**Servo motor for the shoulder of a six-axis industrial arm**

**Who needs it**
- A robot maker wants a complete joint drive, built under contract: an AC servo motor with output pinion, holding brake and resolver. It serves new arms and workshop spares.
- Volume: 6,000 a year. Factory cost aim: €290.

**Performance**
- 750 W: 2.4 N m continuous at 3,000 rpm, 7.2 N m peak, 5,000 rpm maximum, from a 200 to 230 V drive.
- With power off, it holds at least 3.2 N m. The brake supply is 24 V, ±10%.
- Rotating inertia at least 1.5 × 10⁻⁴ kg m², which the arm's control gains assume.
- Smooth at creep speed: cogging at most 2% of rated torque.
- 15,000 hours at rated load and speed between overhauls.

**Fit**
- 80 mm square mounting face, four M8 on a 95 mm circle. The arm's O-ring has 3 mm cord and needs a groove from 67.5 to 75.5 mm across.
- Pinion: module 0.8, 15 teeth, 20°, shift 0.25, 11.4 mm long, tip 31 mm ahead of the face.
- Ahead of the face: a recess 66 mm across and 12 mm deep, then a 25 mm passage.
- Behind it: 155 mm of length in a 90 mm square channel. The connector is centred 76 mm back and reaches at most 60 mm from the axis.
- Harness: three phases, earth, two brake and eight signal pins, on two plugs.
- Mass at most 3.6 kg.

**Environment and service**
- Reducer oil in front, 40 °C air, IP65, IEC 60034-1 class F.
- A workshop can renew seal, bearings and brake.

**Maker**
- A mid-size motor firm with machining, grinding, winding and assembly, and regular suppliers of forgings, castings, sheet metal, pressings, mouldings, extrusions, sintered parts, rubber, springs, circuit boards, plating and heat treatment.

## Design

## What the pinion does to the shaft

At 7.2 N m, a 6 mm pitch radius gives 1,200 N at the teeth, or 1,280 N with the 20° pressure angle. This acts 25.3 mm ahead of the mounting face. With bearing centres 10 and 79.5 mm behind the face, the front bearing sees 1,280 × 104.8/69.5 = 1,930 N at peak, and 640 N at rated torque. Spur teeth give no thrust, so one bearing can float.

The other cases are heat in a closed 80 mm body, oil against the front seal, and a brake that must hold when everything is off.

## Main choices

| Question | Chosen | Alternative, and why it loses |
|---|---|---|
| Winding | Coils wound on bobbins, pushed on the teeth from outside; a yoke closes the ring | Needle winding through the slot mouths: about 40% copper instead of 58%, so 66 W of copper loss becomes 96 W |
| Poles | Ten, with twelve teeth | Eight: a quarter more flux per pole, so the yoke, 2.3 mm thick behind the middle of each slot, grows to about 2.9 mm and takes slot room |
| Extra inertia | Steel disc in the arm's front recess | Longer rotor: about 30 mm more, or 170 mm behind the face against 155 |
| Brake | Spring-applied, two friction faces, behind the rear bearing | One face: 0.35 × 228 N × 23 mm = 1.8 N m, against 3.2 |
| Pinion | Separate, pressed into the shaft | Cut on the shaft: the hob needs a long neck no thicker than the 10.4 mm root, where the shaft can be 16 mm |
| Housings | Die-cast | Milled from solid: most of a 1.5 kg block becomes chips for the front housing alone, which the cost aim rules out |

## Getting 2.4 N m from an 80 mm body

The stator is 75 mm outside, 43 mm inside and 128 × 0.35 = 44.8 mm long. Rated torque needs 19 kPa of shear at the air gap, which surface magnets can give. I estimate 0.55 N m an ampere hot, so 4.4 A. With 0.81 ohm a phase cold, copper loss is 3 × 4.4² × 0.81 × 1.4 = 66 W. The winding should settle near 130 °C on a 250 mm plate; this needs a heat run. Three 150 °C thermistors watch one coil of each phase.

Bridges 0.4 mm thick at the bore hold the twelve teeth together. They leak some flux, but the bore stays whole while coils go on.

Twelve teeth and ten poles cog every 6°. The rotor has two rows of magnets set 3° apart, half that period. The key tab lies 1.5° off a pole, so turning one stack over gives the stagger with a single lamination. Banding brings the rotor to 42.1 mm, which leaves 0.45 mm of air. Brass end rings of 42.4 mm touch the teeth before the banding can.

## Bearings in aluminium that grows

Warmed by 90 K, an aluminium seat opens about 0.034 mm around a 42 mm bearing. The front 6004 therefore floats in a steel liner, pressed in with up to 0.095 mm of interference and bored to size in place. A wave washer preloads it and an O-ring stops creep. Its 20 mm bore lets it pass the disc's 19 mm seat.

The rear 6003 fixes the shaft. It sits directly in the end shield between a shoulder and a circlip. Its 0.015 mm fit can vanish when hot, so retaining compound backs it up. A second liner would need another boring operation, but the point stays open: at 90 K the seat opens 0.028 mm, so the compound's hold must be worked out, and a liner added if it falls short.

## Pinion and disc on plain press fits

Both seats are ground, with 0.035 mm nominal interference. The loosest pinion has 0.017 mm: 89 MPa × 371 mm² × 0.1 × 5 mm = 16 N m, over twice the peak. An M5 thread inside lets it be drawn out.

The 59 mm disc is dished over the seal's boss and adds 0.83 × 10⁻⁴ kg m².

## Brake

Six springs of 38 N press a floating lining between armature and counter plate: 2 × 0.35 × 228 N × 23 mm = 3.7 N m, or 4.2 at a friction of 0.4. Ground spacers, picked by length, set the 0.15 mm gap. The coil takes 14 W at 24 V.

## Materials and processes

| Pieces | Material | Process, and what it asks |
|---|---|---|
| Three housings, cap | A380 | Die-cast: draft, cored ribs; machined only at seats, joint faces, grooves and holes |
| Shaft | 42CrMo4 | Turned, seats ground; steps fall away from one shoulder |
| Pinion | 16MnCr5 | Hobbed, case-hardened; shank thinner than the tooth root |
| Disc, bearing liner | C45 | Turned |
| Stator star, yoke | M270-35A | Stamped, bonded |
| Rotor laminations | M400-50A | Stamped in a compound die |
| Balance rings | Brass C260 | Stamped |
| Bobbins | PPS-GF40 | Moulded, with slides |
| Slot liners | PPSU | Extruded, sawn: constant section |
| Brake body | S235 | Turned, milled, zinc plated |
| Armature, counter plate | S235 | Stamped, ground, nickel plated |
| Brake hub; lining | Sintered steel; phenolic (bakelite) | Pressed: teeth come free |
| Brake spacers | C10C | Cold-headed, ends ground |
| Connector; gasket | PBT-GF30 V0; FKM | Moulded; die-cut |

Magnets, resolver, bearings, seals, springs, contacts and screws come from specialists.

## Fourteen leads through one window

A ring board joins the coils in star, and three phase leads run from it to the connector. Brake and resolver leads share a flat sleeve beside the brake, pass through a slot in the end shield and go round the bobbins. The earth lead has its own screw on the end shield, and its longer pin makes first.

The connector's gasket reaches 2 mm over the seam between front housing and end shield. That keeps the connector where the harness wants it, but makes the sealing order-dependent: end shield first, connector screws afterwards.

## Assembly and service

1. Press the liner into the front housing and bore it. Heat the housing and drop in the wound stator; two notches run on screw tips, so it fits one way.
2. Solder the phase leads and lay the thin ones.
3. Insert the rotor with the end shield already on it. Fit the connector screws, front seal and disc.
4. Slide on the closed brake while turning the pinion until the teeth meet.
5. Fit the rear housing and resolver, trim the resolver within ±5°, and close the cap.

The brake comes out from the rear. For seal or bearings, the shaft is pressed rearward while the disc bears on the flange. The disc has no puller holes, so this needs a press.

## Check against the brief

| Target | Verdict |
|---|---|
| 2.4 N m at 3,000 rpm, class F, 40 °C | To be tested; estimate 130 °C |
| 7.2 N m peak | To be tested; estimated at 15 A |
| 5,000 rpm | To be tested; back-EMF 0.55 × 524/√3 = 166 V hot, about a tenth more cold, below the 200 V supply |
| Hold 3.2 N m | Not shown: 3.7 at an assumed friction of 0.35, and it needs 0.31; measure it hot and worn, and fit stronger springs if it is lower |
| Brake release at 24 V −10% | To be tested hot; at +10% the coil takes 17 W, which belongs in the heat run |
| Inertia 1.5 × 10⁻⁴ kg m² | Met: disc 0.83 + core and shaft 0.50 + magnets 0.39 = 1.7 |
| Cogging 2% | To be tested |
| 15,000 hours | Front bearing: (9,400/640)³ million turns, about 17,600 h, but about 5% more load uses up the margin: add the teeth's dynamic load before release, and choose a stronger bearing if needed; seal and grease to be tested |
| Front recess and passage | Met: disc 59 mm across, front at 10 mm; collar 18.9 mm |
| Length, channel | Met: 139.1 mm; 80.1 mm over the label |
| Connector reach | Met: 53 mm |
| Mounting, pinion, harness | Met: 95 mm bolt circle, groove 67.5 to 75.5 mm; module 0.8, 15 teeth, tip at 31 mm; 14 pins in two sockets, centred at 76 mm |
| Mass 3.6 kg | Met: 3.2 kg |
| IP65 | To be tested, first at the connector's seam |
| Workshop service | Seal, front bearing and brake met, with a press; rear bearing open until a way is worked out past its pressed hub and compound |
| €290 | Not costed; parts, labour and tooling at 6,000 a year must be priced before release; die-cast housings, a single rotor lamination and plain press fits serve it |

design.py (build123d, millimetres) builds the pieces and their assembly, and ends with product, the parts list, where each made piece names the folder of its shop programs. Its other words: bodies: what moves as one, the first standing still; joins: how the copies of a body hold; joints: a tree, each at 0 in the pose drawn; after: joints that move first; flexible: thin and springy; stops: copies that meet at the end of a range; springs: their two ends; cables: drawn only; order: each copy with the way it comes from, and how far; show: about six seconds of the product at work; stands: false if it is held, hung or bolted down; mounted: what a wall, door or bench holds; part_of: the larger machine; in_place: wound, tied or threaded where it sits; yearly: how many are made in a year; spec: the ratings, loads, sizes and flows of such a product; drives: what moves each axis; tolerances: datums, sizes and fits that matter, by piece. Part 1 of 2:

FILE: design.py
"""AC servo motor with pinion for the shoulder of an industrial arm: 80 mm frame, 750 W, holding brake, resolver.

Housings, stator, rotor and brake have the shaft's axis as their Z, pointing to the rear, and X pointing to the connector.
Names that end in _AT are stations: distances behind the flange's mounting face.
"""

import math
from functools import cache

from build123d import *


# Frame
FRAME = 80
RIB = 25.2
RIB_R, RIB_FOOT_R = 2.5, 0.6
RIB_DRAFT = 1  # on the flanks of the two side ribs
AXIS_HEIGHT = 53
LEAD_IN = 0.3
PILOT_PLAY = 0.04
PRESS_FIT = 0.035  # pinion, inertia disc and brake hub go on cold; both faces are ground, h6 and H6, and the loosest seat holds twice its torque
BEARING_FIT = 0.01  # k5 journals
GLUE_GAP = 0.03
CORE_DRAFT = 0.5  # inside the plastic mouldings

# Flange: M8 mounting bolts, groove for the gearbox's O-ring of 3 mm cord
FLANGE_T, FLANGE_CORNER, FLANGE_EDGE = 8, 2.25, 1
FLANGE_DRAFT, FLANGE_LAND = 0.6, 0.05  # back of the flange
BOLT_PCD, BOLT_D, BOLT_SEAT_D = 95, 8.5, 14
GROOVE_ID, GROOVE_OD, GROOVE_DEEP = 67.5, 75.5, 2.3

# Main housing
SEAM_AT = 85
FLOOR_AT, FLOOR_RIM_AT = 6.5, 4.5
FRONT_BOSS_D, FRONT_BOSS_FOOT_D, SEAL_BOSS_D, SEAL_LIP_D = 51, 52.5, 36, 26
FRONT_ROOM_D, FRONT_ROOM_FOOT_D = 73.3, 73
MOUTH_D, MOUTH_AT, MOUTH_CONE = 75.3, 68.4, 1  # the wider bore that leads the stator to its seat
BOSS_D, BOSS_DRAFT, ROOT_R = 7, 3, 1  # screw bosses and cast corners
STATOR_SCREW_AT, STATOR_SCREW_ANGLES = (35.3, 51.8), (150, 210)
STATOR_SCREW_SEAT_R, COUNTERBORE_D = 41.4, 6
TIE_X, TIE_Y, TIE_DEEP = 35.8, 21.8, 10.5  # the four M4 screws that hold the end shield
DOWEL_XY, DOWEL_D, DOWEL_L, DOWEL_DEEP, DOWEL_PLAY = (-37.6, 15.3), 2, 12, 4.5, 0.02  # clocks end shield and rear housing; m6 in H7 in the main housing
RELIEF_WIDE, RELIEF_DEEP = 1.1, 0.3  # at the stator's shoulder
WINDOW_FROM, WINDOW_W, WINDOW_R = -7.4, 14.4, 2.3  # from the connector's middle
CORD, CORD_DEEP, CORD_WIDE = 1, 0.8, 1.3  # O-rings of both seams and of the bearing liner

# End shield, which carries the rear bearing and the brake; Z = 0 at the seam
SHIELD_T, WEB_FROM, WEB_TO = 3, -1, 2
SPIGOT_L, SPIGOT_PLAY, SPIGOT_BORE = 2.7, 0.06, 71.8
CENTRING_D, CENTRING_BORE, CENTRING_L, SHIELD_GROOVE_W = 71.6, 69, 2.5, 1.6  # the ring that centres the rear housing
REAR_BOSS_D, REAR_BOSS_FOOT_D, REAR_BOSS_L = 42, 43.2, 14
POST_W, POST_DRAFT, POST_BORE, POST_D, POST_LIP = 6.2, 1.5, 51.2, 68.6, 1.5
PASSAGE_R, PASSAGE_W, PASSAGE_FROM, PASSAGE_TO = 32.35, 4, 11, 37
EARTH_SLEEVE_BORE, EARTH_SLEEVE_L = 3, 4
EARTH_R, EARTH_ANGLE, EARTH_PAD_ARC, EARTH_PAD_W, EARTH_BOSS_L = 30.6, -15, 15, 8.6, 2.5
TERMINAL_T, TERMINAL_L, TERMINAL_BARREL, TERMINAL_ANGLE = 0.6, 10.5, 2.6, 77  # ring terminal of the earth lead
EARTH_WASHER = (7, 3.2, 0.5)  # DIN 137, M3
REAR_AT = SEAM_AT + SHIELD_T

# Rear housing; Z = 0 on the end shield
REAR_L, REAR_EDGE_R = 33, 1.2
CHANNEL_R, CHANNEL_LIP_R, CHANNEL_FOOT_R = 4, 1, 2
REAR_WALL, REAR_RIM_WALL, REAR_ROOM_D, REAR_ROOM_FOOT_D, CAP_BOSS_L = 3.7, 2.6, 71.1, 70.1, 9
REAR_SCREW_X, REAR_SCREW_Y, REAR_SCREW_SINK = 20.8, 35.6, 3.3  # four M3 from behind
RIB_CORE_D, RIB_CORE_END_D, RIB_CORE_L = 5, 4, 19  # cast holes round those screws, which core the ribs
LEAD_SLOT_W, LEAD_SLOT_TO, LEAD_SLOT_R = 8.5, 23.9, 1.8  # open to the resolver's pilot
CAP_CORD, CAP_GROOVE_D, CAP_GROOVE_W, CAP_GROOVE_DEEP = 1.5, 51.5, 2, 1.15
END_AT = REAR_AT + REAR_L

# Rear cap; Z = 0 on the rear housing
CAP_D, CAP_L, CAP_WALL, CAP_EDGE_R = 40, 18.1, 1.7, 0.6
CAP_DRAFT = 1
CAP_RIM_D, CAP_RIM_T, CAP_STEP_D, CAP_STEP_L = 55, 2.5, 51.5, 4.9
CAP_PILOT_D, CAP_PILOT_L, CAP_ROOM_D = 48, 3.3, 36.8
CAP_PCD, CAP_EAR_R, CAP_ANGLE = 63, 4, 60
HOOD_W, HOOD_L = 15, 10.2  # the room over the resolver's plug

# Bearings: bore, outside, width, outside of the inner ring, corner radius
FRONT_BEARING, FRONT_BEARING_AT = (20, 42, 12, 27, 0.6), 4  # 6004; it floats in a steel liner, H6, where an O-ring keeps it from creeping
BUSH_D, BUSH_FIT, BUSH_GROOVE_W = 46, 0.095, 1.5  # 46 u7 in H7: the loosest liner still grips when the housing is 90 K warmer
WAVE_OD, WAVE_ID, WAVE_T, WAVE_FITTED = 41.4, 32, 0.45, 1
REAR_BEARING, REAR_BEARING_AT, REAR_SHOULDER_D, REAR_SEAT_FIT = (17, 35, 10, 22.8, 0.3), 74.5, 31.4, 0.015  # 6003, the fixed one, N7
BALL_SHARE, BALL_PLAY = 0.29, 0.03  # a ball's diameter, as a share of outside less bore
CIRCLIP_D, CIRCLIP_T, CIRCLIP_GROOVE_W, CIRCLIP_LAND = 37, 1.5, 1.6, 35.1  # DIN 472, 35 mm bore
SEAL_D, SEAL_W, SEAL_AT, SEAL_FIT = 30, 5, -2.8, 0.2  # 20 x 30 x 5, form AS of DIN 3760
BUSH_AT, FRONT_BOSS_AT = FRONT_BEARING_AT - WAVE_FITTED, FRONT_BEARING_AT + FRONT_BEARING[2]
BUSH_L = FRONT_BOSS_AT - BUSH_AT

# Pinion: involute, 20 degrees; Z = 0 on the shaft's end
MODULE, TEETH, SHIFT, PRESSURE_ANGLE = 0.8, 15, 0.25, 20
PINION_L, PINION_NOSE, PINION_HEEL, PINION_HOLE_D = 11.4, 2, 0.8, 5.1
SHANK_D, SHANK_L, PULLER_D, PULLER_FROM, PULLER_L = 10, 13, 5, 1, 9  # it draws out at 13 kN at most, and an M5 screw of class 12.9 bears 17
PINION_D = MODULE * (TEETH + 2 + 2 * SHIFT)

# Inertia disc
DISC_D, DISC_AT, DISC_T, DISC_BORE, DISC_EDGE = 59, -10, 9.5, 19, 0.2
DISC_HUB_L, DISC_RECESS_D = 6.6, 38

# Shaft
NOSE_AT, COLLAR_D, COLLAR_L, NECK_D, NECK_L, NECK_R = -19.6, 18.9, 3.3, 16, 5.7, 0.5
SOCKET_DEEP = 15
SHOULDER_D, CORE_BORE, KEY_W, KEY_DEEP = 25, 22, 3.2, 1.5
WAIST_AT, WAIST_D, TAIL_D = 70, 19.2, 14
SENSOR_KEY, SENSOR_KEY_L, SENSOR_KEY_DEEP, SENSOR_KEY_AT = 3, 8, 1.8, 124.5  # DIN 6885 A, in line with the core's keyway
THREAD_D, THREAD_PITCH, RELIEF_D, RELIEF_AT, RELIEF_W, TAIL_AT = 8, 0.75, 6.8, 130.8, 1.5, 136.5

# Stator: a star of 12 teeth takes its ready-wound bobbins from outside, and is then pressed into the yoke
SLOTS, STATOR_D, STATOR_BORE, STATOR_FIT = 12, 75, 43, 0.09  # 0.03 of the fit is left when the housing is 90 K warmer
STATOR_SHEET, STATOR_SHEETS, STACK_AT = 0.35, 128, 23
TOOTH_W, TOOTH_FROM, STAR_D, STAR_FIT, TOOTH_PLAY, YOKE_FROM, BRIDGE_W, BRIDGE_T, SHEET_R = 5.2, 22.1, 69.2, 0.04, 0.02, 34, 2, 0.4, 0.2
NOTCH_W, NOTCH_R = 3.2, 35.9
BOBBIN_WALL, BOBBIN_END, BOBBIN_PLAY, FOOT_T, CHEEK_T, CHEEK_L, BACK_L = 0.9, 1, 0.06, 1.46, 0.98, 5.2, 7  # the foot is the inner cheek
HOLE_SIDE_PLAY, HOLE_END_PLAY = 0.2, 0.5  # of a bobbin on its tooth; the stack is built to height, within half a sheet
LINER_T, LINER_LAP = 0.5, 2  # along the lap and round the cheek's edge it is 2.7 mm from wire to iron
WIRE_D, COIL_LEAD_XY = 0.75, (25.4, 4.4)
BOARD_D, BOARD_BORE, BOARD_T, LEAD_DRILL, PHASE_DRILL, PHASE_X, PHASE_Y = 70, 45, 1.6, 1.05, 1.5, 30.5, (-7.2, -2.2, 2.8)
PTC_D, PTC_L, PTC_X, PTC_NOTCH, PTC_SLEEVE_T, PTC_SLEEVE_L, PTC_COILS = 2.4, 3, 26.5, 4, 0.4, 4.4, (2, 4, 6)  # one coil of each phase
STACK_L = STATOR_SHEET * STATOR_SHEETS
STACK_MID_AT = STACK_AT + STACK_L / 2
BOARD_AT = STACK_AT + STACK_L + BACK_L
PHASE_COILS = {"U": ((11, 1), (10, -1), (4, 1), (5, -1)), "V": ((0, 1), (1, -1), (7, 1), (6, -1)), "W": ((2, -1), (3, 1), (8, 1), (9, -1))}  # (tooth, sense), to the star point
HALF_SLOT, COIL_FROM, COIL_TO = 180 / SLOTS, TOOTH_FROM + FOOT_T, YOKE_FROM - CHEEK_T
TUBE_W, TUBE_L = TOOTH_W + HOLE_SIDE_PLAY + 2 * BOBBIN_WALL, STACK_L + HOLE_END_PLAY + 2 * BOBBIN_END
LINER_L = STACK_L + 2 * CHEEK_L

# Rotor: 10 poles in two rows, staggered by half the cogging period
POLES, STAGGER, CORE_D, ROTOR_SHEET, ROW_SHEETS = 10, 3, 34.7, 0.5, 45
POLE_RIB_W, POLE_RIB_H, KEY_PLAY = 0.75, 0.6, 0.1
MAGNET_T, MAGNET_EDGE, MAGNET_ARC, BAND_T = 3.5, 1.8, 33, 0.2
MAGNET_PLAY = 0.3  # each magnet lies against its balance ring, and ends short of the other row's ribs; a row is built to height, within half a sheet
RING_D, RING_T, RING_PCD, RING_HOLE_D = 42.4, 1.52, 32.5, 3  # they stand proud of the banding, and fend it off the teeth on the way in
ROW_L = ROTOR_SHEET * ROW_SHEETS
MAGNET_L = ROW_L - MAGNET_PLAY
CORE_AT = STACK_MID_AT - ROW_L
POLE_ANGLES = [360 * k / POLES + row * STAGGER / 2 for row in (1, -1) for k in range(POLES)]

# Spring-applied brake, 4.2 N m
BRAKE_D, BRAKE_BORE, BRAKE_L, BRAKE_AT, BRAKE_PCD, REBATE_D, REBATE_L = 65, 16, 16.8, 97.8, 57, 54.6, 3.2
POT_ID, POT_OD, POT_DEEP, POT_LEAD_R, POT_LEAD_ANGLE, POT_LEAD_D, SLEEVE_BORE = 31, 49, 12.6, 22, -30, 2.8, 2
SPOOL_WALL, SPOOL_CHEEK, SPOOL_EDGE, SPOOL_PLAY, SPOOL_SINK, SPOOL_NOTCH, TAPE_ROOM = 0.95, 1.1, 0.85, 0.05, 0.2, 3.2, 0.5
SPRINGS, SPRING_D, SPRING_WIRE, SPRING_COILS, SPRING_FREE, POCKET_D, POCKET_DEEP = 6, 5.4, 0.9, 7, 14.6, 5.6, 10.8
SPACER_ANGLE, MOUNT_ANGLE, SPACER_D, SPACER_BORE, SPACER_PLAY, MOUNT_NOTCH = 30, 90, 5.5, 3.2, 0.2, 7
AIR_GAP, ARMATURE_T, LINING_T, PLATE_T = 0.15, 4.5, 3, 2.8  # the spacers are picked by length, for a gap of 0.13 to 0.17
LINING_D, LINING_ID, LINING_RELIEF, LINING_HUB_D, LINING_HUB_L, LINING_LEAD_IN = 50, 42, 0.2, 35.5, 2.4, 0.7
PLATE_D, PLATE_BORE, PLATE_EAR_R, SINK_D = 50.4, 37, 4, 6.72  # countersinks for ISO 10642
HUB_BORE, HUB_L, HUB_TEETH, HUB_TIP_D, HUB_ROOT_D, HUB_TIP_W, HUB_ROOT_W = 16, 8.1, 18, 30, 26.4, 1.6, 2.8
HUB_NOSE_D, HUB_NOSE_L, HUB_HEEL_D, HUB_HEEL_L, FLANK_PLAY, TIP_PLAY = 25.4, 1.6, 21.5, 0.6, 0.12, 0.3
SPACER_L = AIR_GAP + ARMATURE_T + LINING_T
BRAKE_BACK_AT = BRAKE_AT + BRAKE_L
REBATE_AT = BRAKE_BACK_AT - REBATE_L
ARMATURE_AT = BRAKE_AT - AIR_GAP - ARMATURE_T
LINING_AT = ARMATURE_AT - LINING_T
PLATE_AT = LINING_AT - PLATE_T
HUB_AT = REAR_BEARING_AT + REAR_BEARING[2]
SPOOL_L, SPOOL_CORE_D, SPOOL_D = POT_DEEP - SPOOL_SINK, POT_ID + 2 * (SPOOL_PLAY + SPOOL_WALL), POT_OD - 4 * SPOOL_PLAY

# Size 15 resolver with a keyed rotor; its slots trim it 5 degrees each way
RESOLVER_PILOT_D, RESOLVER_PILOT_L, RESOLVER_D, RESOLVER_L, RESOLVER_BORE = 37, 2, 34.5, 16, 20.6
RESOLVER_FLANGE_D, RESOLVER_FLANGE_T, RESOLVER_PCD, RESOLVER_ANGLE, RESOLVER_TRIM = 47.6, 1.5, 42.5, 90, 5
RESOLVER_NOTCH_R, RESOLVER_NOTCH_W = 21, 13
SENSOR_D, SENSOR_BORE, SENSOR_AT, SENSOR_L = 20, 10, 118.5, 13.5

# Harness of brake and resolver, with keyed plugs of 1.25 mm pitch
HARNESS_ANGLE, HARNESS_R, HARNESS_T, HARNESS_WALL, HARNESS_ARC, HARNESS_AT, HARNESS_L = 30, 33.42, 1.8, 0.4, 9.6, 83.5, 27
WAY_PITCH, JACK_T, JACK_L, JACK_WALL, JACK_DEEP, JACK_PROUD = 1.25, 3.4, 4.7, 0.5, 3.2, 0.8
RESOLVER_JACK_R, BRAKE_JACK_R = 18.9, 30

# Connector; X along the shaft, Z = 0 on its gasket
PLUG_AT, PLUG_L, PLUG_W, PLUG_H, PLUG_R, PLUG_DRAFT = 76, 22, 27, 11.8, 1.8, 1
BEVEL_L, BEVEL_H, NOTCH_WIDE, EAR_T, PLUG_SCREW_Y = 2.2, 3.3, 5.4, 2.8, 11.1
PLUG_WALL, SKIRT_T, SKIRT_PLAY, SKIRT_L, BLOCK_L, LEDGE_Z, LEDGE_T = 1.5, 0.8, 0.1, 4.6, 1, 4.5, 1
GASKET_T, GASKET_FITTED, STOP_D = 1.5, 1.2, 4.2
RETAINER_X, RETAINER_Y, RETAINER_D, RETAINER_DEEP = (-7, 6.2), 10.7, 1.8, 5.5  # two 2.2 mm thread-forming screws draw each plug onto its own seal
SOCKET_FROM, SOCKET_STEP, SOCKET_TO, SOCKET_W, SOCKET_WAIST, SOCKET_LEAD_IN = -9.2, -4.6, -1.5, 15.4, 12.6, 0.5  # feedback socket
POWER_X, POWER_PITCH, BRAKE_PIN_X, SIGNAL_X, SIGNAL_PITCH = 4.5, 4.4, 0.9, -2.8, 2.4
POWER_WELL, BRAKE_WELL, WELL_LEAD_IN = 3.4, 2.4, 0.35  # from pin to pin over the walls: 4 mm between phases, 5.7 from a phase to the brake
# Crimp contacts: pin, barrel, waist, collar, and the Z of the barrel's end and of the tip
POWER_PIN, SIGNAL_PIN = (1.5, 1.9, 1.6, 2.3, 0.5, 10.3), (0.6, 1.1, 0.9, 1.5, 1.5, 9)
EARTH_PIN = (*POWER_PIN[:5], 11.3)  # makes first and breaks last
PIN_PLAY, PIN_COLLAR, PIN_LATCH, PIN_LATCH_L = 0.1, 0.8, 0.3, 1.2
*PHASE_PINS, EARTH_PLACE = [(POWER_X, (1.5 - k) * POWER_PITCH) for k in range(4)]
BRAKE_PINS = [(BRAKE_PIN_X, side * POWER_PITCH) for side in (-1, 1)]
SIGNAL_PINS = [(SIGNAL_X - row * SIGNAL_PITCH, (k - 1.5) * SIGNAL_PITCH) for row in range(2) for k in range(4)]

LABEL_AT, LABEL_DOWN, LABEL_L, LABEL_H, LABEL_R, LABEL_T = 102.8, 11, 29.4, 18.5, 1.5, 0.1

# Threads: pitch, clearance hole
PITCH = {2.5: 0.45, 3: 0.5, 4: 0.7, 5: 0.8}
CLEAR = {2.5: 2.9, 3: 3.4, 4: 4.5}
REAR_TAP, POST_TAP, CAP_TAP, SPACER_TAP = 8.2, 7.4, 6.4, 6.5
DRILL_PAST = 2  # pitches of core hole beyond the thread
POINT = 140

UP = (Align.CENTER, Align.CENTER, Align.MIN)
DOWN = (Align.CENTER, Align.CENTER, Align.MAX)


def polar(radius, angle):
    return radius * math.cos(math.radians(angle)), radius * math.sin(math.radians(angle))


def circle_of(diameter, count, first=0):
    return [polar(diameter / 2, first + 360 * k / count) for k in range(count)]


def slope(degrees):
    return math.tan(math.radians(degrees))


TIE_SCREWS = [(sx * TIE_X, sy * TIE_Y) for sx, sy in ((1, 1), (-1, 1), (-1, -1), (1, -1))]
BOLTS = circle_of(BOLT_PCD, 4, 45)
REAR_SCREWS = [(sx * REAR_SCREW_X, sy * REAR_SCREW_Y) for sx, sy in ((1, 1), (-1, 1), (-1, -1), (1, -1))]
CAP_SCREWS = circle_of(CAP_PCD, 3, CAP_ANGLE)
RESOLVER_SCREWS = circle_of(RESOLVER_PCD, 3, RESOLVER_ANGLE)
SPRING_SEATS = circle_of(BRAKE_PCD, SPRINGS)
SPACERS = circle_of(BRAKE_PCD, 3, SPACER_ANGLE)
BRAKE_MOUNTS = circle_of(BRAKE_PCD, 3, MOUNT_ANGLE)
POT_LEAD_XY = polar(POT_LEAD_R, POT_LEAD_ANGLE)
EARTH_XY = polar(EARTH_R, EARTH_ANGLE)


def corners(shape, *points):
    """The vertices at these points and at their mirror images."""
    return [v for v in shape.vertices() if any(math.hypot(abs(v.X) - abs(x), abs(v.Y) - abs(y)) < 0.01 for x, y in points)]


def half_section(*points):
    """A section to revolve about Z: (diameter, z), or (diameter, z, radius) where the corner is rounded."""
    with BuildSketch(Plane.XZ) as section:
        Polygon(*[(d / 2, z) for d, z, *_ in points], align=None)
        for d, z, radius in (p for p in points if len(p) == 3):
            fillet(section.vertices().sort_by_distance((d / 2, z, 0))[0], radius)
    return section.sketch


@cache
def drilled(d, deep, thread=0, thread_deep=0):
    """A blind hole along +Z that ends in the drill's point, with its thread at the major diameter."""
    mouth = [(thread, 0), (thread, thread_deep), (d, thread_deep)] if thread else [(d, 0)]
    with BuildPart() as hole:
        revolve(half_section((0, 0), *mouth, (d, deep), (0, deep + d / 2 / slope(POINT / 2))), Axis.Z)
    return hole.part


def tapped(d, deep):
    return drilled(d - PITCH[d], deep + DRILL_PAST * PITCH[d], d, deep)


def frame_section(channels=False):
    """The body's section: a cylinder with four ribs. Behind the end shield, channels take the screws' heads."""
    half = FRAME / 2
    rib_foot = (math.sqrt(half**2 - RIB**2), RIB)
    flank = RIB + (half - rib_foot[0]) * slope(RIB_DRAFT)
    side_foot = (flank, math.sqrt(half**2 - flank**2))
    lip, floor = TIE_Y - CHANNEL_R, TIE_X - CHANNEL_R
    channel_foot = (floor, math.sqrt(half**2 - floor**2))
    top = [(half, lip), (floor, lip), channel_foot] if channels else [(half, RIB), rib_foot]
    with BuildSketch() as section:
        with BuildLine():
            Polyline((half, 0), *top)
            RadiusArc(top[-1], side_foot, -half)
            Polyline(side_foot, (RIB, half), (0, half))
            mirror(about=Plane.XZ)
            mirror(about=Plane.YZ)
        make_face()
        fillet(corners(section, side_foot, (RIB, half)), RIB_R)
        if channels:
            fillet(corners(section, (floor, lip)), CHANNEL_R)
            fillet(corners(section, (half, lip)), CHANNEL_LIP_R)
            fillet(corners(section, channel_foot), CHANNEL_FOOT_R)
        else:
            fillet(corners(section, (half, RIB)), RIB_R)
            fillet(corners(section, rib_foot), RIB_FOOT_R)
    return section.sketch


@cache
def main_outside():
    """Flange and body of the main housing, solid."""
    edge, crown = FLANGE_T + FLANGE_LAND, FLANGE_T + FLANGE_LAND + FRAME / 2 * slope(FLANGE_DRAFT)
    with BuildPart() as body:
        with BuildSketch() as flange:
            Rectangle(FRAME, FRAME)
            chamfer(flange.vertices(), FLANGE_CORNER)
        extrude(amount=crown + 1)
        with BuildSketch(Plane.YZ):
            Polygon((-FRAME / 2, edge), (0, crown), (FRAME / 2, edge), (FRAME / 2, 2 * crown), (-FRAME / 2, 2 * crown), align=None)
        extrude(amount=FRAME, both=True, mode=Mode.SUBTRACT)
        extrude(frame_section(), amount=SEAM_AT, dir=(0, 0, 1))
    return body.part


@cache
def front_room():
    """The cast room in front of the stator, round the bearing boss."""
    with BuildPart() as room:
        revolve(half_section((0, FRONT_BOSS_AT), (FRONT_BOSS_D, FRONT_BOSS_AT, 0.8), (FRONT_BOSS_FOOT_D, FLOOR_AT, ROOT_R),
                             (FRONT_ROOM_FOOT_D, FLOOR_RIM_AT, ROOT_R), (FRONT_ROOM_D, STACK_AT), (0, STACK_AT)), Axis.Z)
    return room.part


@cache
def window_outline(inset=0):
    """The wire window, from the connector's middle; it widens under the row of power contacts."""
    end = POWER_X + WINDOW_R
    with BuildSketch() as window:
        with Locations(((WINDOW_FROM + end) / 2, 0)):
            RectangleRounded(end - WINDOW_FROM, WINDOW_W, WINDOW_R)
        with Locations((POWER_X, 0)):
            SlotCenterToCenter(3 * POWER_PITCH, 2 * WINDOW_R, rotation=90)
        fillet([v for v in window.vertices() if abs(abs(v.Y) - WINDOW_W / 2) < 0.01 and 0 < v.X < POWER_X - 1], 0.5)
        if inset:
            offset(amount=-inset)
    return window.sketch


def make_main_housing():
    lip = SEAL_AT + SEAL_W
    with BuildPart() as housing:
        add(main_outside())
        chamfer(housing.faces().sort_by(Axis.Z)[0].edges(), FLANGE_EDGE)
        add(front_room(), mode=Mode.SUBTRACT)
        # Seats of the seal and of the bearing liner
        Cylinder(SEAL_BOSS_D / 2, -SEAL_AT, align=DOWN)
        revolve(half_section((0, SEAL_AT), (SEAL_D + 2 * LEAD_IN, SEAL_AT), (SEAL_D, SEAL_AT + LEAD_IN), (SEAL_D, lip), (SEAL_LIP_D, lip), (SEAL_LIP_D, BUSH_AT),
                             (BUSH_D, BUSH_AT), (BUSH_D, FRONT_BOSS_AT - LEAD_IN), (BUSH_D + 2 * LEAD_IN, FRONT_BOSS_AT), (0, FRONT_BOSS_AT)), Axis.Z, mode=Mode.SUBTRACT)
        # Stator seat and O-ring step
        step, relief_d = SEAM_AT - CORD_DEEP, STATOR_D + 2 * RELIEF_DEEP
        revolve(half_section((0, STACK_AT), (relief_d, STACK_AT), (relief_d, STACK_AT + RELIEF_WIDE), (STATOR_D, STACK_AT + RELIEF_WIDE),
                             (STATOR_D, MOUTH_AT), (MOUTH_D, MOUTH_AT + MOUTH_CONE), (MOUTH_D, step - LEAD_IN), (MOUTH_D + 2 * LEAD_IN, step),
                             (MOUTH_D + 2 * CORD_WIDE, step), (MOUTH_D + 2 * CORD_WIDE, SEAM_AT), (0, SEAM_AT)), Axis.Z, mode=Mode.SUBTRACT)
        with BuildSketch():
            Circle(GROOVE_OD / 2)
            Circle(GROOVE_ID / 2, mode=Mode.SUBTRACT)
        extrude(amount=GROOVE_DEEP, mode=Mode.SUBTRACT)
        with Locations([(x, y, FLANGE_T) for x, y in BOLTS]):
            Cylinder(BOLT_D / 2, FLANGE_T, align=DOWN, mode=Mode.SUBTRACT)
            Cylinder(BOLT_SEAT_D / 2, 1, align=UP, mode=Mode.SUBTRACT)  # spot face
        for places, hole in ((TIE_SCREWS, tapped(4, TIE_DEEP)), (REAR_SCREWS, tapped(3, REAR_TAP)), ([DOWEL_XY], drilled(DOWEL_D, DOWEL_DEEP + 0.5))):
            with Locations([(x, y, SEAM_AT) for x, y in places]):
                add(hole, rotation=(180, 0, 0), mode=Mode.SUBTRACT)
        with Locations(stator_screw_seats()):
            Cylinder(COUNTERBORE_D / 2, 8, align=UP, mode=Mode.SUBTRACT)
            Cylinder(3 / 2, 6, align=DOWN, mode=Mode.SUBTRACT)
        # Wire window and the connector's two M2.5 holes
        with BuildSketch(Plane((FRAME / 2, 0, PLUG_AT), x_dir=(0, 0, 1), z_dir=(1, 0, 0))):
            add(window_outline())
            with Locations((0, -PLUG_SCREW_Y), (0, PLUG_SCREW_Y)):
                Circle(2.5 / 2)
        extrude(amount=-8, mode=Mode.SUBTRACT)
    return housing.part


def stator_screw_seats():
    return [Rot(0, 0, angle) * Pos(STATOR_SCREW_SEAT_R, 0, at) * Rot(0, 90, 0) for angle in STATOR_SCREW_ANGLES for at in STATOR_SCREW_AT]


def make_bearing_liner():
    # Pressing it in closes its bore, so the bore is sized last, in the main housing; the tool runs out in the front chamfer
    bore, outside, groove = FRONT_BEARING[1] + BEARING_FIT, BUSH_D + BUSH_FIT, BUSH_L - (FRONT_BEARING[2] + BUSH_GROOVE_W) / 2
    with BuildPart() as liner:
        revolve(half_section((bore, 2 * LEAD_IN), (bore + 4 * LEAD_IN, 0), (outside - 4 * LEAD_IN, 0), (outside, 2 * LEAD_IN), (outside, BUSH_L),
                             (bore + 4 * LEAD_IN, BUSH_L), (bore, BUSH_L - 2 * LEAD_IN)), Axis.Z)
        with Locations((0, 0, groove)):
            Cylinder(FRONT_BEARING[1] / 2 + CORD_DEEP, BUSH_GROOVE_W, align=UP, mode=Mode.SUBTRACT)
    return liner.part


def shield_rim(start=0, end=SHIELD_T):
    with BuildPart() as rim:
        with BuildSketch(Plane.XY.offset(start)):
            add(frame_section())
        extrude(amount=end - start, dir=(0, 0, 1))
        Cylinder(STATOR_D / 2 - 1, 4 * SHIELD_T, mode=Mode.SUBTRACT)
    return rim.part


def shield_bosses(stock=0):
    """The brake's three posts, each with a lip that centres it, and the pad of the earth screw."""
    seat, top, ring = BRAKE_AT - SEAM_AT + stock, BRAKE_AT - SEAM_AT + POST_LIP, SHIELD_T + CENTRING_L
    pilot_d = BRAKE_D + PILOT_PLAY - 2 * stock
    with BuildPart() as bosses:
        with BuildSketch(Plane.XY.offset(top)):
            with PolarLocations(BRAKE_PCD / 2 + 5, 3, MOUNT_ANGLE):
                SlotCenterToCenter(10, POST_W)
        extrude(amount=WEB_TO - top, taper=-POST_DRAFT)
        revolve(half_section((POST_BORE, WEB_TO), (CENTRING_D - 1, WEB_TO), (CENTRING_D - 1, ring), (POST_D, top), (pilot_d + 2 * LEAD_IN, top),
                             (pilot_d, top - LEAD_IN), (pilot_d - stock / 2, seat), (POST_BORE + 2 * (seat - WEB_TO) * slope(POST_DRAFT), seat)), Axis.Z, mode=Mode.INTERSECT)
        with BuildSketch(Plane.XY.offset(SHIELD_T)):
            SlotCenterPoint(polar(EARTH_R, EARTH_ANGLE - EARTH_PAD_ARC / 2), EARTH_XY, EARTH_PAD_W)
        extrude(amount=WEB_TO - SHIELD_T, taper=-BOSS_DRAFT)
        with Locations((*EARTH_XY, -EARTH_BOSS_L)):
            Cone(BOSS_D / 2, BOSS_D / 2 + 0.2, EARTH_BOSS_L + WEB_FROM, align=UP)
    return bosses.part


def make_end_shield():
    spigot_d, ring_d, ring = MOUTH_D - SPIGOT_PLAY, CENTRING_D - SPIGOT_PLAY, SHIELD_T + CENTRING_L
    bearing_d, mouth, seat = REAR_BEARING[1] - REAR_SEAT_FIT, REAR_BEARING_AT - SEAM_AT, HUB_AT - SEAM_AT
    with BuildPart() as shield:
        add(shield_rim())
        revolve(half_section((REAR_SHOULDER_D, WEB_TO), (CENTRING_BORE - 0.2, WEB_TO, 0.5), (CENTRING_BORE, ring), (ring_d - 2 * LEAD_IN, ring), (ring_d, ring - LEAD_IN),
                             (ring_d, SHIELD_T), (spigot_d, SHIELD_T), (spigot_d, LEAD_IN - SPIGOT_L), (spigot_d - 2 * LEAD_IN, -SPIGOT_L), (SPIGOT_BORE, -SPIGOT_L),
                             (SPIGOT_BORE - 0.3, WEB_FROM, 0.8), (REAR_BOSS_FOOT_D, WEB_FROM, ROOT_R), (REAR_BOSS_D, -REAR_BOSS_L, 0.5),
                             (CIRCLIP_LAND + 2 * LEAD_IN, -REAR_BOSS_L), (CIRCLIP_LAND, LEAD_IN - REAR_BOSS_L), (CIRCLIP_LAND, mouth), (bearing_d, mouth), (bearing_d, seat),
                             (REAR_SHOULDER_D, seat)), Axis.Z)
        add(shield_bosses())
        with Locations((0, 0, mouth)):
            Cylinder(CIRCLIP_D / 2, CIRCLIP_GROOVE_W, align=DOWN, mode=Mode.SUBTRACT)
        with BuildSketch(Plane.XY.offset(SHIELD_T)):
            Circle(CENTRING_D / 2 + SHIELD_GROOVE_W)
            Circle(CENTRING_D / 2, mode=Mode.SUBTRACT)
        extrude(amount=-CORD_DEEP, mode=Mode.SUBTRACT)
        with Locations([(x, y, BRAKE_AT - SEAM_AT) for x, y in BRAKE_MOUNTS]):
            add(tapped(3, POST_TAP), rotation=(180, 0, 0), mode=Mode.SUBTRACT)
        with BuildSketch(Plane.XY.offset(SHIELD_T)):
            for places, d in ((TIE_SCREWS, CLEAR[4]), (REAR_SCREWS, CLEAR[3]), ([DOWEL_XY], DOWEL_D + DOWEL_PLAY), ([EARTH_XY], 3)):
                with Locations(places):
                    Circle(d / 2)
            SlotArc(CenterArc((0, 0), PASSAGE_R, PASSAGE_FROM, PASSAGE_TO - PASSAGE_FROM, mode=Mode.PRIVATE), PASSAGE_W)
        extrude(amount=-SHIELD_T - SPIGOT_L, mode=Mode.SUBTRACT)
    return shield.part


@cache
def rear_outside():
    """The body of the rear housing, solid."""
    with BuildPart() as body:
        extrude(frame_section(channels=True), amount=REAR_L, dir=(0, 0, 1))
        fillet(body.faces().sort_by(Axis.Z)[-1].edges(), REAR_EDGE_R)
    return body.part


@cache
def rear_room():
    """The cast room of the brake, round the bosses of the cap's screws, and the coring of the ribs."""
    floor = REAR_L - REAR_WALL
    with BuildPart() as room:
        revolve(half_section((0, 0), (REAR_ROOM_D, 0), (REAR_ROOM_FOOT_D, REAR_L - REAR_RIM_WALL, ROOT_R), (RESOLVER_PILOT_D + 1, floor), (0, floor)), Axis.Z)
        with BuildSketch(Plane.XY.offset(REAR_L - CAP_BOSS_L)):
            with PolarLocations(CAP_PCD / 2 + 3, 3, CAP_ANGLE):
                SlotCenterToCenter(6, BOSS_D - 0.5)
        extrude(amount=CAP_BOSS_L, taper=-BOSS_DRAFT, mode=Mode.SUBTRACT)
        with Locations(REAR_SCREWS):
            Cone(RIB_CORE_D / 2, RIB_CORE_END_D / 2, RIB_CORE_L, align=UP)
    return room.part


def lead_slot():
    with BuildSketch() as slot:
        with PolarLocations(LEAD_SLOT_TO - LEAD_SLOT_W / 2 - 1, 1, HARNESS_ANGLE):
            RectangleRounded(LEAD_SLOT_W + 2, LEAD_SLOT_W, LEAD_SLOT_R)
    return slot.sketch


def make_rear_housing():
    bore, slot = CENTRING_L + 0.5, lead_slot()
    with BuildPart() as housing:
        add(rear_outside())
        add(rear_room(), mode=Mode.SUBTRACT)
        # Centring bore and resolver pilot
        revolve(half_section((0, 0), (CENTRING_D + 2 * LEAD_IN, 0), (CENTRING_D, LEAD_IN), (CENTRING_D, bore), (RESOLVER_PILOT_D, bore), (RESOLVER_PILOT_D, REAR_L - LEAD_IN),
                             (RESOLVER_PILOT_D + 2 * LEAD_IN, REAR_L), (0, REAR_L)), Axis.Z, mode=Mode.SUBTRACT)
        with Locations(DOWEL_XY):
            add(drilled(DOWEL_D + DOWEL_PLAY, DOWEL_DEEP + 0.5), mode=Mode.SUBTRACT)
        # Rear face: its own screws, cap screws, O-ring groove, resolver screws and lead slot
        with Locations([(x, y, REAR_L) for x, y in REAR_SCREWS]):
            CounterBoreHole(CLEAR[3] / 2, COUNTERBORE_D / 2, REAR_SCREW_SINK)
        with Locations([(x, y, REAR_L) for x, y in CAP_SCREWS]):
            add(tapped(3, CAP_TAP), rotation=(180, 0, 0), mode=Mode.SUBTRACT)
        with BuildSketch(Plane.XY.offset(REAR_L)):
            Circle((CAP_GROOVE_D + CAP_GROOVE_W) / 2)
            Circle((CAP_GROOVE_D - CAP_GROOVE_W) / 2, mode=Mode.SUBTRACT)
        extrude(amount=-CAP_GROOVE_DEEP, mode=Mode.SUBTRACT)
        with BuildSketch(Plane.XY.offset(REAR_L)):
            with Locations(RESOLVER_SCREWS):
                Circle(2.5 / 2)
            add(slot)
        extrude(amount=-REAR_WALL - 1, mode=Mode.SUBTRACT)
    return housing.part


def hood(foot_d, wide, high):
    """The bulge of the cap over the resolver's plug."""
    with BuildPart() as bulge:
        with BuildSketch() as plan:
            with PolarLocations(foot_d / 2, 1, HARNESS_ANGLE):
                Rectangle(foot_d / 2, wide)
            Circle(foot_d / 2, mode=Mode.INTERSECT)
            fillet(plan.vertices(), ROOT_R)
        extrude(amount=high, taper=1.2 * CAP_DRAFT)
        fillet(bulge.faces().sort_by(Axis.Z)[-1].edges(), CAP_EDGE_R)
    return bulge.part


@cache
def cap_room():
    mouth, top = CAP_PILOT_D + 2 * CAP_PILOT_L * slope(2 * CAP_DRAFT), CAP_L - CAP_WALL
    with BuildPart() as room:
        revolve(half_section((0, 0), (mouth, 0), (CAP_PILOT_D, CAP_PILOT_L, 0.6), (CAP_ROOM_D, CAP_PILOT_L, 0.8),
                             (CAP_ROOM_D - 2 * (top - CAP_PILOT_L) * slope(2 * CAP_DRAFT), top, 0.8), (0, top)), Axis.Z)
        add(hood(CAP_PILOT_D, HOOD_W, HOOD_L))
    return room.part


def make_rear_cap():
    foot_d = CAP_D + 2 * (CAP_L - CAP_STEP_L) * slope(CAP_DRAFT)
    with BuildPart() as cap:
        with BuildSketch() as rim:
            Circle(CAP_RIM_D / 2)
            with PolarLocations(CAP_PCD / 4, 3, CAP_ANGLE):
                SlotCenterToCenter(CAP_PCD / 2, 2 * CAP_EAR_R)
            fillet([v for v in rim.vertices() if abs(math.hypot(v.X, v.Y) - CAP_RIM_D / 2) < 0.01 and abs(v.Y) > 1], 2)
        extrude(amount=CAP_RIM_T, taper=2 * CAP_DRAFT)
        revolve(half_section((0, CAP_RIM_T), (CAP_STEP_D + 0.2, CAP_RIM_T), (CAP_STEP_D, CAP_STEP_L, 1), (foot_d, CAP_STEP_L, 0.8),
                             (CAP_D, CAP_L, CAP_EDGE_R), (0, CAP_L)), Axis.Z)
        add(hood(CAP_PILOT_D + 2 * CAP_WALL, HOOD_W + 2 * CAP_WALL, HOOD_L + CAP_WALL))
        add(cap_room(), mode=Mode.SUBTRACT)
        with Locations(CAP_SCREWS):
            Cylinder(CLEAR[3] / 2, CAP_RIM_T, align=UP, mode=Mode.SUBTRACT)
    return cap.part


def shaft_steps():
    """The shaft from nose to tail: (diameter, station where that step ends)."""
    return {"collar": (COLLAR_D, NOSE_AT + COLLAR_L), "neck": (NECK_D, NOSE_AT + COLLAR_L + NECK_L),
            "disc": (DISC_BORE + PRESS_FIT, DISC_AT + DISC_HUB_L), "front": (FRONT_BEARING[0] + BEARING_FIT, FRONT_BEARING_AT + FRONT_BEARING[2]),
            "shoulder": (SHOULDER_D, CORE_AT - RING_T), "core": (CORE_BORE - 2 * GLUE_GAP, WAIST_AT), "waist": (WAIST_D, REAR_BEARING_AT),
            "rear": (REAR_BEARING[0] + BEARING_FIT, HUB_AT - 0.2), "hub": (HUB_BORE + PRESS_FIT, HUB_AT + HUB_L + 0.3), "tail": (TAIL_D, SENSOR_AT),
            "sensor": (SENSOR_BORE - 0.02, RELIEF_AT), "relief": (RELIEF_D, RELIEF_AT + RELIEF_W), "thread": (THREAD_D, TAIL_AT)}


def make_shaft():
    steps, start, outline = shaft_steps(), NOSE_AT, []
    for d, end in steps.values():
        outline += [(d, start), (d, end)]
        start = end
    with BuildPart() as shaft:
        revolve(half_section((0, NOSE_AT), *outline, (0, TAIL_AT)), Axis.Z)

        def rims(*places):
            return [e for e in shaft.edges().filter_by(GeomType.CIRCLE) if any(abs(2 * e.radius - d) + abs(e.arc_center.Z - z) < 0.005 for d, z in places)]

        fillet(rims((NECK_D, steps["collar"][1]), steps["neck"]), NECK_R)
        chamfer(rims((COLLAR_D, NOSE_AT), (steps["disc"][0], steps["neck"][1]), (steps["front"][0], steps["disc"][1]),
                     steps["core"], steps["hub"], steps["rear"], steps["sensor"]), LEAD_IN)
        chamfer(rims(steps["thread"]), 2 * LEAD_IN)
        with Locations((0, 0, NOSE_AT)):  # socket of the pinion
            add(drilled(SHANK_D, SOCKET_DEEP), mode=Mode.SUBTRACT)
            Cone(SHANK_D / 2 + 2 * LEAD_IN, SHANK_D / 2, 2 * LEAD_IN, align=UP, mode=Mode.SUBTRACT)
        with BuildSketch(Plane.YZ.offset(CORE_BORE / 2 - KEY_DEEP + KEY_PLAY)):  # keyway of the rotor core
            SlotCenterPoint((0, (steps["shoulder"][1] + WAIST_AT + KEY_W) / 2), (0, steps["shoulder"][1]), KEY_W)
        extrude(amount=SHOULDER_D / 2, mode=Mode.SUBTRACT)
        with BuildSketch(Plane.YZ.offset(SENSOR_BORE / 2 - SENSOR_KEY_DEEP)):  # keyway of the resolver
            with Locations((0, SENSOR_KEY_AT)):
                SlotOverall(SENSOR_KEY_L, SENSOR_KEY, rotation=90)
        extrude(amount=SENSOR_KEY, mode=Mode.SUBTRACT)
    return shaft.part


def tooth_gap():
    """One gap of the pinion, centred on X."""
    pitch_r, angle = MODULE * TEETH / 2, math.radians(PRESSURE_ANGLE)
    base_r, root_r, top_r = pitch_r * math.cos(angle), PINION_D / 2 - 2.25 * MODULE, PINION_D / 2 + 0.2

    def half_gap(r):
        roll = math.acos(min(base_r / r, 1))
        tooth = (math.pi / 2 + 2 * SHIFT * math.tan(angle)) / TEETH + math.tan(angle) - angle - (math.tan(roll) - roll)
        return math.degrees(math.pi / TEETH - tooth)

    flank = [polar(r, half_gap(r)) for r in (base_r + (top_r - base_r) * k / 5 for k in range(6))]
    with BuildSketch() as gap:
        with BuildLine():
            TangentArc((root_r, 0), flank[0], tangent=(0, 1))
            Spline(flank)
            Line(flank[-1], (top_r + 1, 0))
            mirror(about=Plane.XZ)
        make_face()
    return gap.sketch


def make_pinion():
    shank_d, core_d, thread_to = SHANK_D + PRESS_FIT, PULLER_D - PITCH[PULLER_D], PULLER_FROM + PULLER_L
    with BuildPart() as pinion:
        revolve(half_section((PINION_HOLE_D + LEAD_IN, -PINION_L), (PINION_D - 2 * PINION_NOSE, -PINION_L), (PINION_D, PINION_NOSE - PINION_L),
                             (PINION_D, -PINION_HEEL), (PINION_D - 2 * PINION_HEEL, 0), (shank_d, 0), (shank_d, SHANK_L - 2 * LEAD_IN),
                             (shank_d - 4 * LEAD_IN, SHANK_L), (core_d, SHANK_L), (core_d, thread_to), (PULLER_D, thread_to),
                             (PULLER_D, PULLER_FROM), (PINION_HOLE_D, PULLER_FROM), (PINION_HOLE_D, LEAD_IN / 2 - PINION_L)), Axis.Z)
        with BuildSketch():
            with PolarLocations(0, TEETH, 180 / TEETH):
                add(tooth_gap())
        extrude(amount=PINION_L, dir=(0, 0, -1), mode=Mode.SUBTRACT)
    return pinion.part


def make_inertia_disc():
    with BuildPart() as disc:
        revolve(half_section((DISC_BORE, 0), (DISC_D, 0), (DISC_D, DISC_T), (DISC_RECESS_D, DISC_T), (DISC_RECESS_D, DISC_HUB_L), (DISC_BORE, DISC_HUB_L)), Axis.Z)
        rings = disc.edges().filter_by(GeomType.CIRCLE).group_by(SortBy.RADIUS)
        chamfer(rings[-1], DISC_EDGE)
        chamfer(rings[0].sort_by(Axis.Z)[-1], LEAD_IN)
    return disc.part


def make_stator_lamination():
    """The star: thin bridges at the bore hold its teeth together."""
    with BuildPart() as lamination:
        with BuildSketch() as star:
            RegularPolygon(TOOTH_FROM, SLOTS, major_radius=False, rotation=HALF_SLOT)
            with PolarLocations(0, SLOTS):
                Rectangle(STAR_D, TOOTH_W, align=(Align.MIN, Align.CENTER))
            Circle((STAR_D + STAR_FIT) / 2, mode=Mode.INTERSECT)
            with PolarLocations(STATOR_BORE / 2 + BRIDGE_T, SLOTS, HALF_SLOT):
                Rectangle(BRIDGE_W, BRIDGE_W, align=(Align.MIN, Align.CENTER), mode=Mode.SUBTRACT)
            fillet(star.vertices(), SHEET_R)
            Circle(STATOR_BORE / 2, mode=Mode.SUBTRACT)
        extrude(amount=STATOR_SHEET)
    return lamination.part


def make_yoke_lamination():
    """Its two outer notches run on the tips of the stator screws, so it fits the housing in one position only."""
    with BuildPart() as lamination:
        with BuildSketch() as yoke:
            with PolarLocations(0, SLOTS):
                Rectangle(STAR_D, TOOTH_W + TOOTH_PLAY, align=(Align.MIN, Align.CENTER))
            Circle(STAR_D / 2, mode=Mode.INTERSECT)
            RegularPolygon(YOKE_FROM, SLOTS, major_radius=False, rotation=HALF_SLOT)
            fillet(yoke.vertices(), SHEET_R)
        with BuildSketch() as outside:
            Circle((STATOR_D + STATOR_FIT) / 2)
            with Locations([Rot(0, 0, angle) * Pos(NOTCH_R + NOTCH_W / 2, 0) for angle in STATOR_SCREW_ANGLES]):
                RectangleRounded(NOTCH_W, NOTCH_W, 0.3, mode=Mode.SUBTRACT)
        extrude(outside.sketch - yoke.sketch, amount=STATOR_SHEET, dir=(0, 0, 1))
    return lamination.part


def coil_side(x):
    """Half the width that a tooth's coil and bobbin have at x along it, up to the slot liner's web."""
    return x * slope(HALF_SLOT) - (LINER_T / 2 + GLUE_GAP) / math.cos(math.radians(HALF_SLOT))


def coil_end(x):
    """How far the end turn reaches from the stack's middle: as many layers lie there as in the slot."""
    return TUBE_L / 2 + coil_side(x) - TUBE_W / 2


def lip_edge(x):
    """How near to the tooth's middle a slot liner's lip comes at x."""
    return coil_side(x) - LINER_LAP


def make_slot_liner():
    """Its web parts the two coils in a slot. Its inner lips lie under the bobbins' feet, its outer ones inside their outer cheeks."""
    inner, outer = TOOTH_FROM + GLUE_GAP, COIL_TO - GLUE_GAP
    web = [(x, coil_side(x) + GLUE_GAP) for x in (inner + LINER_T, outer - LINER_T)]
    half = [(inner, inner * slope(HALF_SLOT)), (inner, lip_edge(COIL_FROM)), (inner + LINER_T, lip_edge(COIL_FROM)), *web, (outer - LINER_T, lip_edge(COIL_TO)),
            (outer, lip_edge(COIL_TO)), (outer, outer * slope(HALF_SLOT))]
    with BuildPart() as liner:
        with BuildSketch():
            with BuildLine():
                Polyline([Vector(p).rotate(Axis.Z, -HALF_SLOT) for p in half])
                mirror(about=Plane.XZ)
            make_face()
        extrude(amount=LINER_L, dir=(0, 0, 1))
    return liner.part


@cache
def bobbin_hole():
    """The tooth's room in its bobbin; it is wider at the end that goes on first."""
    with BuildPart() as hole:
        with BuildSketch(Plane.YZ.offset(YOKE_FROM)):
            Rectangle(TOOTH_W + HOLE_SIDE_PLAY, STACK_L + HOLE_END_PLAY)
        extrude(amount=TOOTH_FROM - YOKE_FROM, taper=-CORE_DRAFT)
    return hole.part

def make_tooth_insulator():
    """A one-piece bobbin, with no seam between wire and tooth. Its foot is rebated for the slot liners' lips."""
    rebate = TOOTH_FROM + LINER_T + 2 * GLUE_GAP
    with BuildPart() as bobbin:
        with BuildSketch(Plane.YZ.offset(rebate)):
            RectangleRounded(TUBE_W, TUBE_L, BOBBIN_END)
        extrude(amount=COIL_TO + CHEEK_T / 2 - rebate)
        for start, end, high, wide in ((TOOTH_FROM + GLUE_GAP, COIL_FROM, CHEEK_L, lip_edge(COIL_FROM) - BOBBIN_PLAY), (rebate, COIL_FROM, CHEEK_L, coil_side(rebate)),
                                       (COIL_TO, YOKE_FROM - GLUE_GAP, BACK_L, coil_side(COIL_TO))):
            with BuildSketch(Plane.XZ):
                with Locations(((start + end) / 2, 0)):
                    Rectangle(end - start, STACK_L + 2 * high)
            extrude(amount=wide, both=True, taper=CORE_DRAFT)
        add(bobbin_hole(), mode=Mode.SUBTRACT)
    return bobbin.part


def make_coil():
    # The room that its 44 turns fill in layers of 11, 10, 11, 8 and 4, with both ends; the copper takes 58% of it
    with BuildPart() as coil:
        for x in (COIL_FROM, COIL_TO):
            with BuildSketch(Plane.YZ.offset(x)):
                RectangleRounded(2 * coil_side(x), 2 * coil_end(x), coil_side(x) - TUBE_W / 2 + BOBBIN_END)
        loft()
        with BuildSketch(Plane.YZ):
            RectangleRounded(TUBE_W, TUBE_L, BOBBIN_END)
        extrude(amount=STATOR_D, mode=Mode.SUBTRACT)
        with Locations([(COIL_TO, side * coil_side(COIL_TO)) for side in (-1, 1)]):  # the top layers step back from the liners' lips
            Box(2 * (LINER_T + 2 * GLUE_GAP), 2 * (LINER_LAP + GLUE_GAP), 2 * STACK_L, mode=Mode.SUBTRACT)
        with Locations([(COIL_LEAD_XY[0], side * COIL_LEAD_XY[1], TUBE_L / 2) for side in (-1, 1)]):
            Cylinder(WIRE_D / 2, STACK_L / 2 + BACK_L + BOARD_T + 0.5 - TUBE_L / 2, align=UP)
    return coil.part


def make_connection_board():
    with BuildPart() as board:
        with BuildSketch():
            Circle(BOARD_D / 2)
            Circle(BOARD_BORE / 2, mode=Mode.SUBTRACT)
            with Locations([Rot(0, 0, 360 * k / SLOTS) for k in PTC_COILS]):
                SlotCenterPoint((BOARD_BORE / 2 - 1, 0), (PTC_X - 0.5, 0), PTC_NOTCH, mode=Mode.SUBTRACT)
            with PolarLocations(COIL_LEAD_XY[0], SLOTS), Locations((0, -COIL_LEAD_XY[1]), (0, COIL_LEAD_XY[1])):
                Circle(LEAD_DRILL / 2, mode=Mode.SUBTRACT)
            with Locations([(PHASE_X, y) for y in PHASE_Y]):
                Circle(PHASE_DRILL / 2, mode=Mode.SUBTRACT)
        extrude(amount=BOARD_T)
    return board.part


def keyed_bore():
    with BuildSketch() as bore:
        Circle(CORE_BORE / 2)
        with Locations((CORE_BORE / 2 + KEY_PLAY + 0.1, 0)):
            RectangleRounded(2 * KEY_DEEP, KEY_W - KEY_PLAY, 0.3, mode=Mode.SUBTRACT)
    return bore.sketch


def make_rotor_lamination():
    with BuildPart() as lamination:
        with BuildSketch():
            Circle(CORE_D / 2)
            with PolarLocations(CORE_D / 2, POLES, 180 / POLES + STAGGER / 2):
                RectangleRounded(2 * POLE_RIB_H, POLE_RIB_W, 0.25)
            add(keyed_bore(), mode=Mode.SUBTRACT)
        extrude(amount=ROTOR_SHEET)
    return lamination.part


def make_balance_ring():
    with BuildPart() as ring:
        with BuildSketch():
            Circle(RING_D / 2)
            add(keyed_bore(), mode=Mode.SUBTRACT)
            with PolarLocations(RING_PCD / 2, SLOTS):
                Circle(RING_HOLE_D / 2, mode=Mode.SUBTRACT)
        extrude(amount=RING_T)
    return ring.part


def make_magnet():
    seat, half = CORE_D / 2 + GLUE_GAP, MAGNET_ARC / 2
    with BuildPart() as magnet:
        with BuildSketch():
            with BuildLine():
                inner = ThreePointArc(polar(seat, -half), (seat, 0), polar(seat, half))
                outer = ThreePointArc(polar(seat + MAGNET_EDGE, -half), (CORE_D / 2 + MAGNET_T, 0), polar(seat + MAGNET_EDGE, half))
                Line(inner @ 0, outer @ 0)
                Line(inner @ 1, outer @ 1)
            make_face()
        extrude(amount=MAGNET_L, dir=(0, 0, 1))
    return magnet.part


def make_tube(outside, bore, length):
    with BuildPart() as tube:
        with BuildSketch():
            Circle(outside / 2)
            Circle(bore / 2, mode=Mode.SUBTRACT)
        extrude(amount=length)
    return tube.part


def make_brake_body():
    rim, step = BRAKE_D - PILOT_PLAY, BRAKE_L - REBATE_L
    with BuildPart() as body:
        revolve(half_section((BRAKE_BORE, 0), (rim - 2 * LEAD_IN, 0), (rim, LEAD_IN), (rim, step - LEAD_IN), (rim - 2 * LEAD_IN, step), (REBATE_D, step),
                             (REBATE_D, BRAKE_L - LEAD_IN), (REBATE_D - 2 * LEAD_IN, BRAKE_L), (BRAKE_BORE, BRAKE_L)), Axis.Z)
        with BuildSketch():
            Circle(POT_OD / 2)
            Circle(POT_ID / 2, mode=Mode.SUBTRACT)
        extrude(amount=POT_DEEP, mode=Mode.SUBTRACT)
        with Locations(SPRING_SEATS):
            Cylinder(POCKET_D / 2, POCKET_DEEP, align=UP, mode=Mode.SUBTRACT)
        with Locations(SPACERS):
            add(tapped(3, SPACER_TAP), mode=Mode.SUBTRACT)
        with Locations([(x, y, BRAKE_L) for x, y in BRAKE_MOUNTS]):
            CounterBoreHole(CLEAR[3] / 2, COUNTERBORE_D / 2, REBATE_L)
        with Locations((*POT_LEAD_XY, BRAKE_L)):
            Hole(POT_LEAD_D / 2)
    return body.part


@cache
def spool_hole():
    with BuildPart() as hole:
        Cone(POT_ID / 2 + SPOOL_PLAY, POT_ID / 2 + SPOOL_PLAY + SPOOL_L * slope(CORE_DRAFT), SPOOL_L, align=UP)
    return hole.part


def winding_room():
    """The section between the cheeks of the brake's bobbin."""
    return (SPOOL_D, SPOOL_EDGE), (SPOOL_CORE_D, SPOOL_CHEEK), (SPOOL_CORE_D, SPOOL_L - SPOOL_CHEEK), (SPOOL_D, SPOOL_L - SPOOL_EDGE)


def make_brake_bobbin():
    """The leads leave through the notch in its rear cheek."""
    with BuildPart() as bobbin:
        revolve(half_section((0, 0), (SPOOL_D, 0), *winding_room(), (SPOOL_D, SPOOL_L), (0, SPOOL_L)), Axis.Z)
        add(spool_hole(), mode=Mode.SUBTRACT)
        with BuildSketch(Plane.XY.offset(SPOOL_L)):
            SlotCenterPoint((POT_OD / 2, 0), (POT_LEAD_R, 0), SPOOL_NOTCH)
        extrude(amount=-SPOOL_CHEEK, mode=Mode.SUBTRACT)
    return bobbin.part


def make_brake_coil():
    # The room that its 950 turns fill, under two laps of polyester tape
    with BuildPart() as coil:
        revolve(half_section(*winding_room()), Axis.Z)
        Cylinder(POT_OD / 2 - TAPE_ROOM, SPOOL_L, align=UP, mode=Mode.INTERSECT)
    return coil.part


def make_armature():
    with BuildPart() as armature:
        with BuildSketch():
            Circle(BRAKE_D / 2 - 0.5)
            Circle(BRAKE_BORE / 2 + 0.25, mode=Mode.SUBTRACT)
            for first, wide in ((SPACER_ANGLE, SPACER_D + SPACER_PLAY), (MOUNT_ANGLE, MOUNT_NOTCH)):
                with PolarLocations(BRAKE_PCD / 2 + 5, 3, first):
                    SlotCenterToCenter(10, wide, mode=Mode.SUBTRACT)
        extrude(amount=ARMATURE_T)
    return armature.part


def make_counter_plate():
    with BuildPart() as plate:
        with BuildSketch() as outline:
            Circle(PLATE_D / 2)
            with PolarLocations(BRAKE_PCD / 4, 3, SPACER_ANGLE):
                SlotCenterToCenter(BRAKE_PCD / 2, 2 * PLATE_EAR_R)
            fillet([v for v in outline.vertices() if abs(math.hypot(v.X, v.Y) - PLATE_D / 2) < 0.01 and abs(v.Y) > 1], 2)
            Circle(PLATE_BORE / 2, mode=Mode.SUBTRACT)
        extrude(amount=PLATE_T)
        with Locations([Pos(x, y) * Rot(180, 0, 0) for x, y in SPACERS]):
            CounterSinkHole(CLEAR[3] / 2, SINK_D / 2, counter_sink_angle=90)
    return plate.part


def make_brake_spacer():
    return make_tube(SPACER_D, SPACER_BORE, SPACER_L)


def make_brake_spring():
    # The room that its coils fill at the fitted length
    return make_tube(SPRING_D, SPRING_D - 2 * SPRING_WIRE, POCKET_DEEP + AIR_GAP)


def hub_outline(flank_play=0, tip_play=0):
    """The hub's straight-flanked teeth, with play at each flank and at tips and roots."""
    root, tip = HUB_ROOT_D / 2 + tip_play, HUB_TIP_D / 2 + tip_play
    wider = flank_play - tip_play * (HUB_ROOT_W - HUB_TIP_W) / (HUB_TIP_D - HUB_ROOT_D)
    tooth = [(root, -HUB_ROOT_W / 2 - wider), (tip, -HUB_TIP_W / 2 - wider), (tip, HUB_TIP_W / 2 + wider), (root, HUB_ROOT_W / 2 + wider)]
    with BuildSketch() as outline:
        Polygon(*[polar(r, 360 * k / HUB_TEETH + math.degrees(math.asin(y / r))) for k in range(HUB_TEETH) for r, y in tooth], align=None)
        fillet(outline.vertices(), 0.4)
    return outline.sketch


def make_brake_hub():
    """Its heel holds the rear bearing's inner ring; its nose tapers to below the friction disc's teeth."""
    beyond, nose = HUB_TIP_D + 1, HUB_L - HUB_NOSE_L
    with BuildPart() as hub:
        extrude(hub_outline(), amount=HUB_L)
        revolve(half_section((HUB_BORE + 2 * LEAD_IN, 0), (HUB_HEEL_D, 0), (HUB_HEEL_D, HUB_HEEL_L), (beyond, HUB_HEEL_L), (beyond, nose), (HUB_NOSE_D, HUB_L),
                             (HUB_BORE, HUB_L), (HUB_BORE, LEAD_IN)), Axis.Z, mode=Mode.INTERSECT)
    return hub.part


def make_friction_disc():
    tips_d = HUB_ROOT_D + 2 * TIP_PLAY
    with BuildPart() as disc:
        revolve(half_section((0, LINING_LEAD_IN + 0.5 - LINING_HUB_L), (tips_d - 1, LINING_LEAD_IN + 0.5 - LINING_HUB_L), (tips_d + 2 * LINING_LEAD_IN, -LINING_HUB_L),
                             (LINING_HUB_D - 0.2, -LINING_HUB_L), (LINING_HUB_D, LINING_RELIEF), (LINING_ID - 1, LINING_RELIEF), (LINING_ID, 0), (LINING_D, 0),
                             (LINING_D - 0.2, LINING_T), (LINING_ID, LINING_T), (LINING_ID - 1, LINING_T - LINING_RELIEF), (0, LINING_T - LINING_RELIEF)), Axis.Z)
        extrude(hub_outline(FLANK_PLAY, TIP_PLAY), amount=LINING_T, both=True, mode=Mode.SUBTRACT)
    return disc.part


def plug_rooms(*boxes):
    """Pockets of the connector from rectangles: (from x, to x, from y, to y), each with its mirror image."""
    with BuildSketch() as rooms:
        for x0, x1, y0, y1 in boxes:
            with Locations([((x0 + x1) / 2, side * (y0 + y1) / 2) for side in (-1, 1)]):
                Rectangle(x1 - x0, y1 - y0)
        fillet(rooms.vertices(), 0.6)
    return rooms.sketch


CONTACT_ROWS = ((PHASE_PINS + [EARTH_PLACE], POWER_PIN), (BRAKE_PINS + SIGNAL_PINS, SIGNAL_PIN))
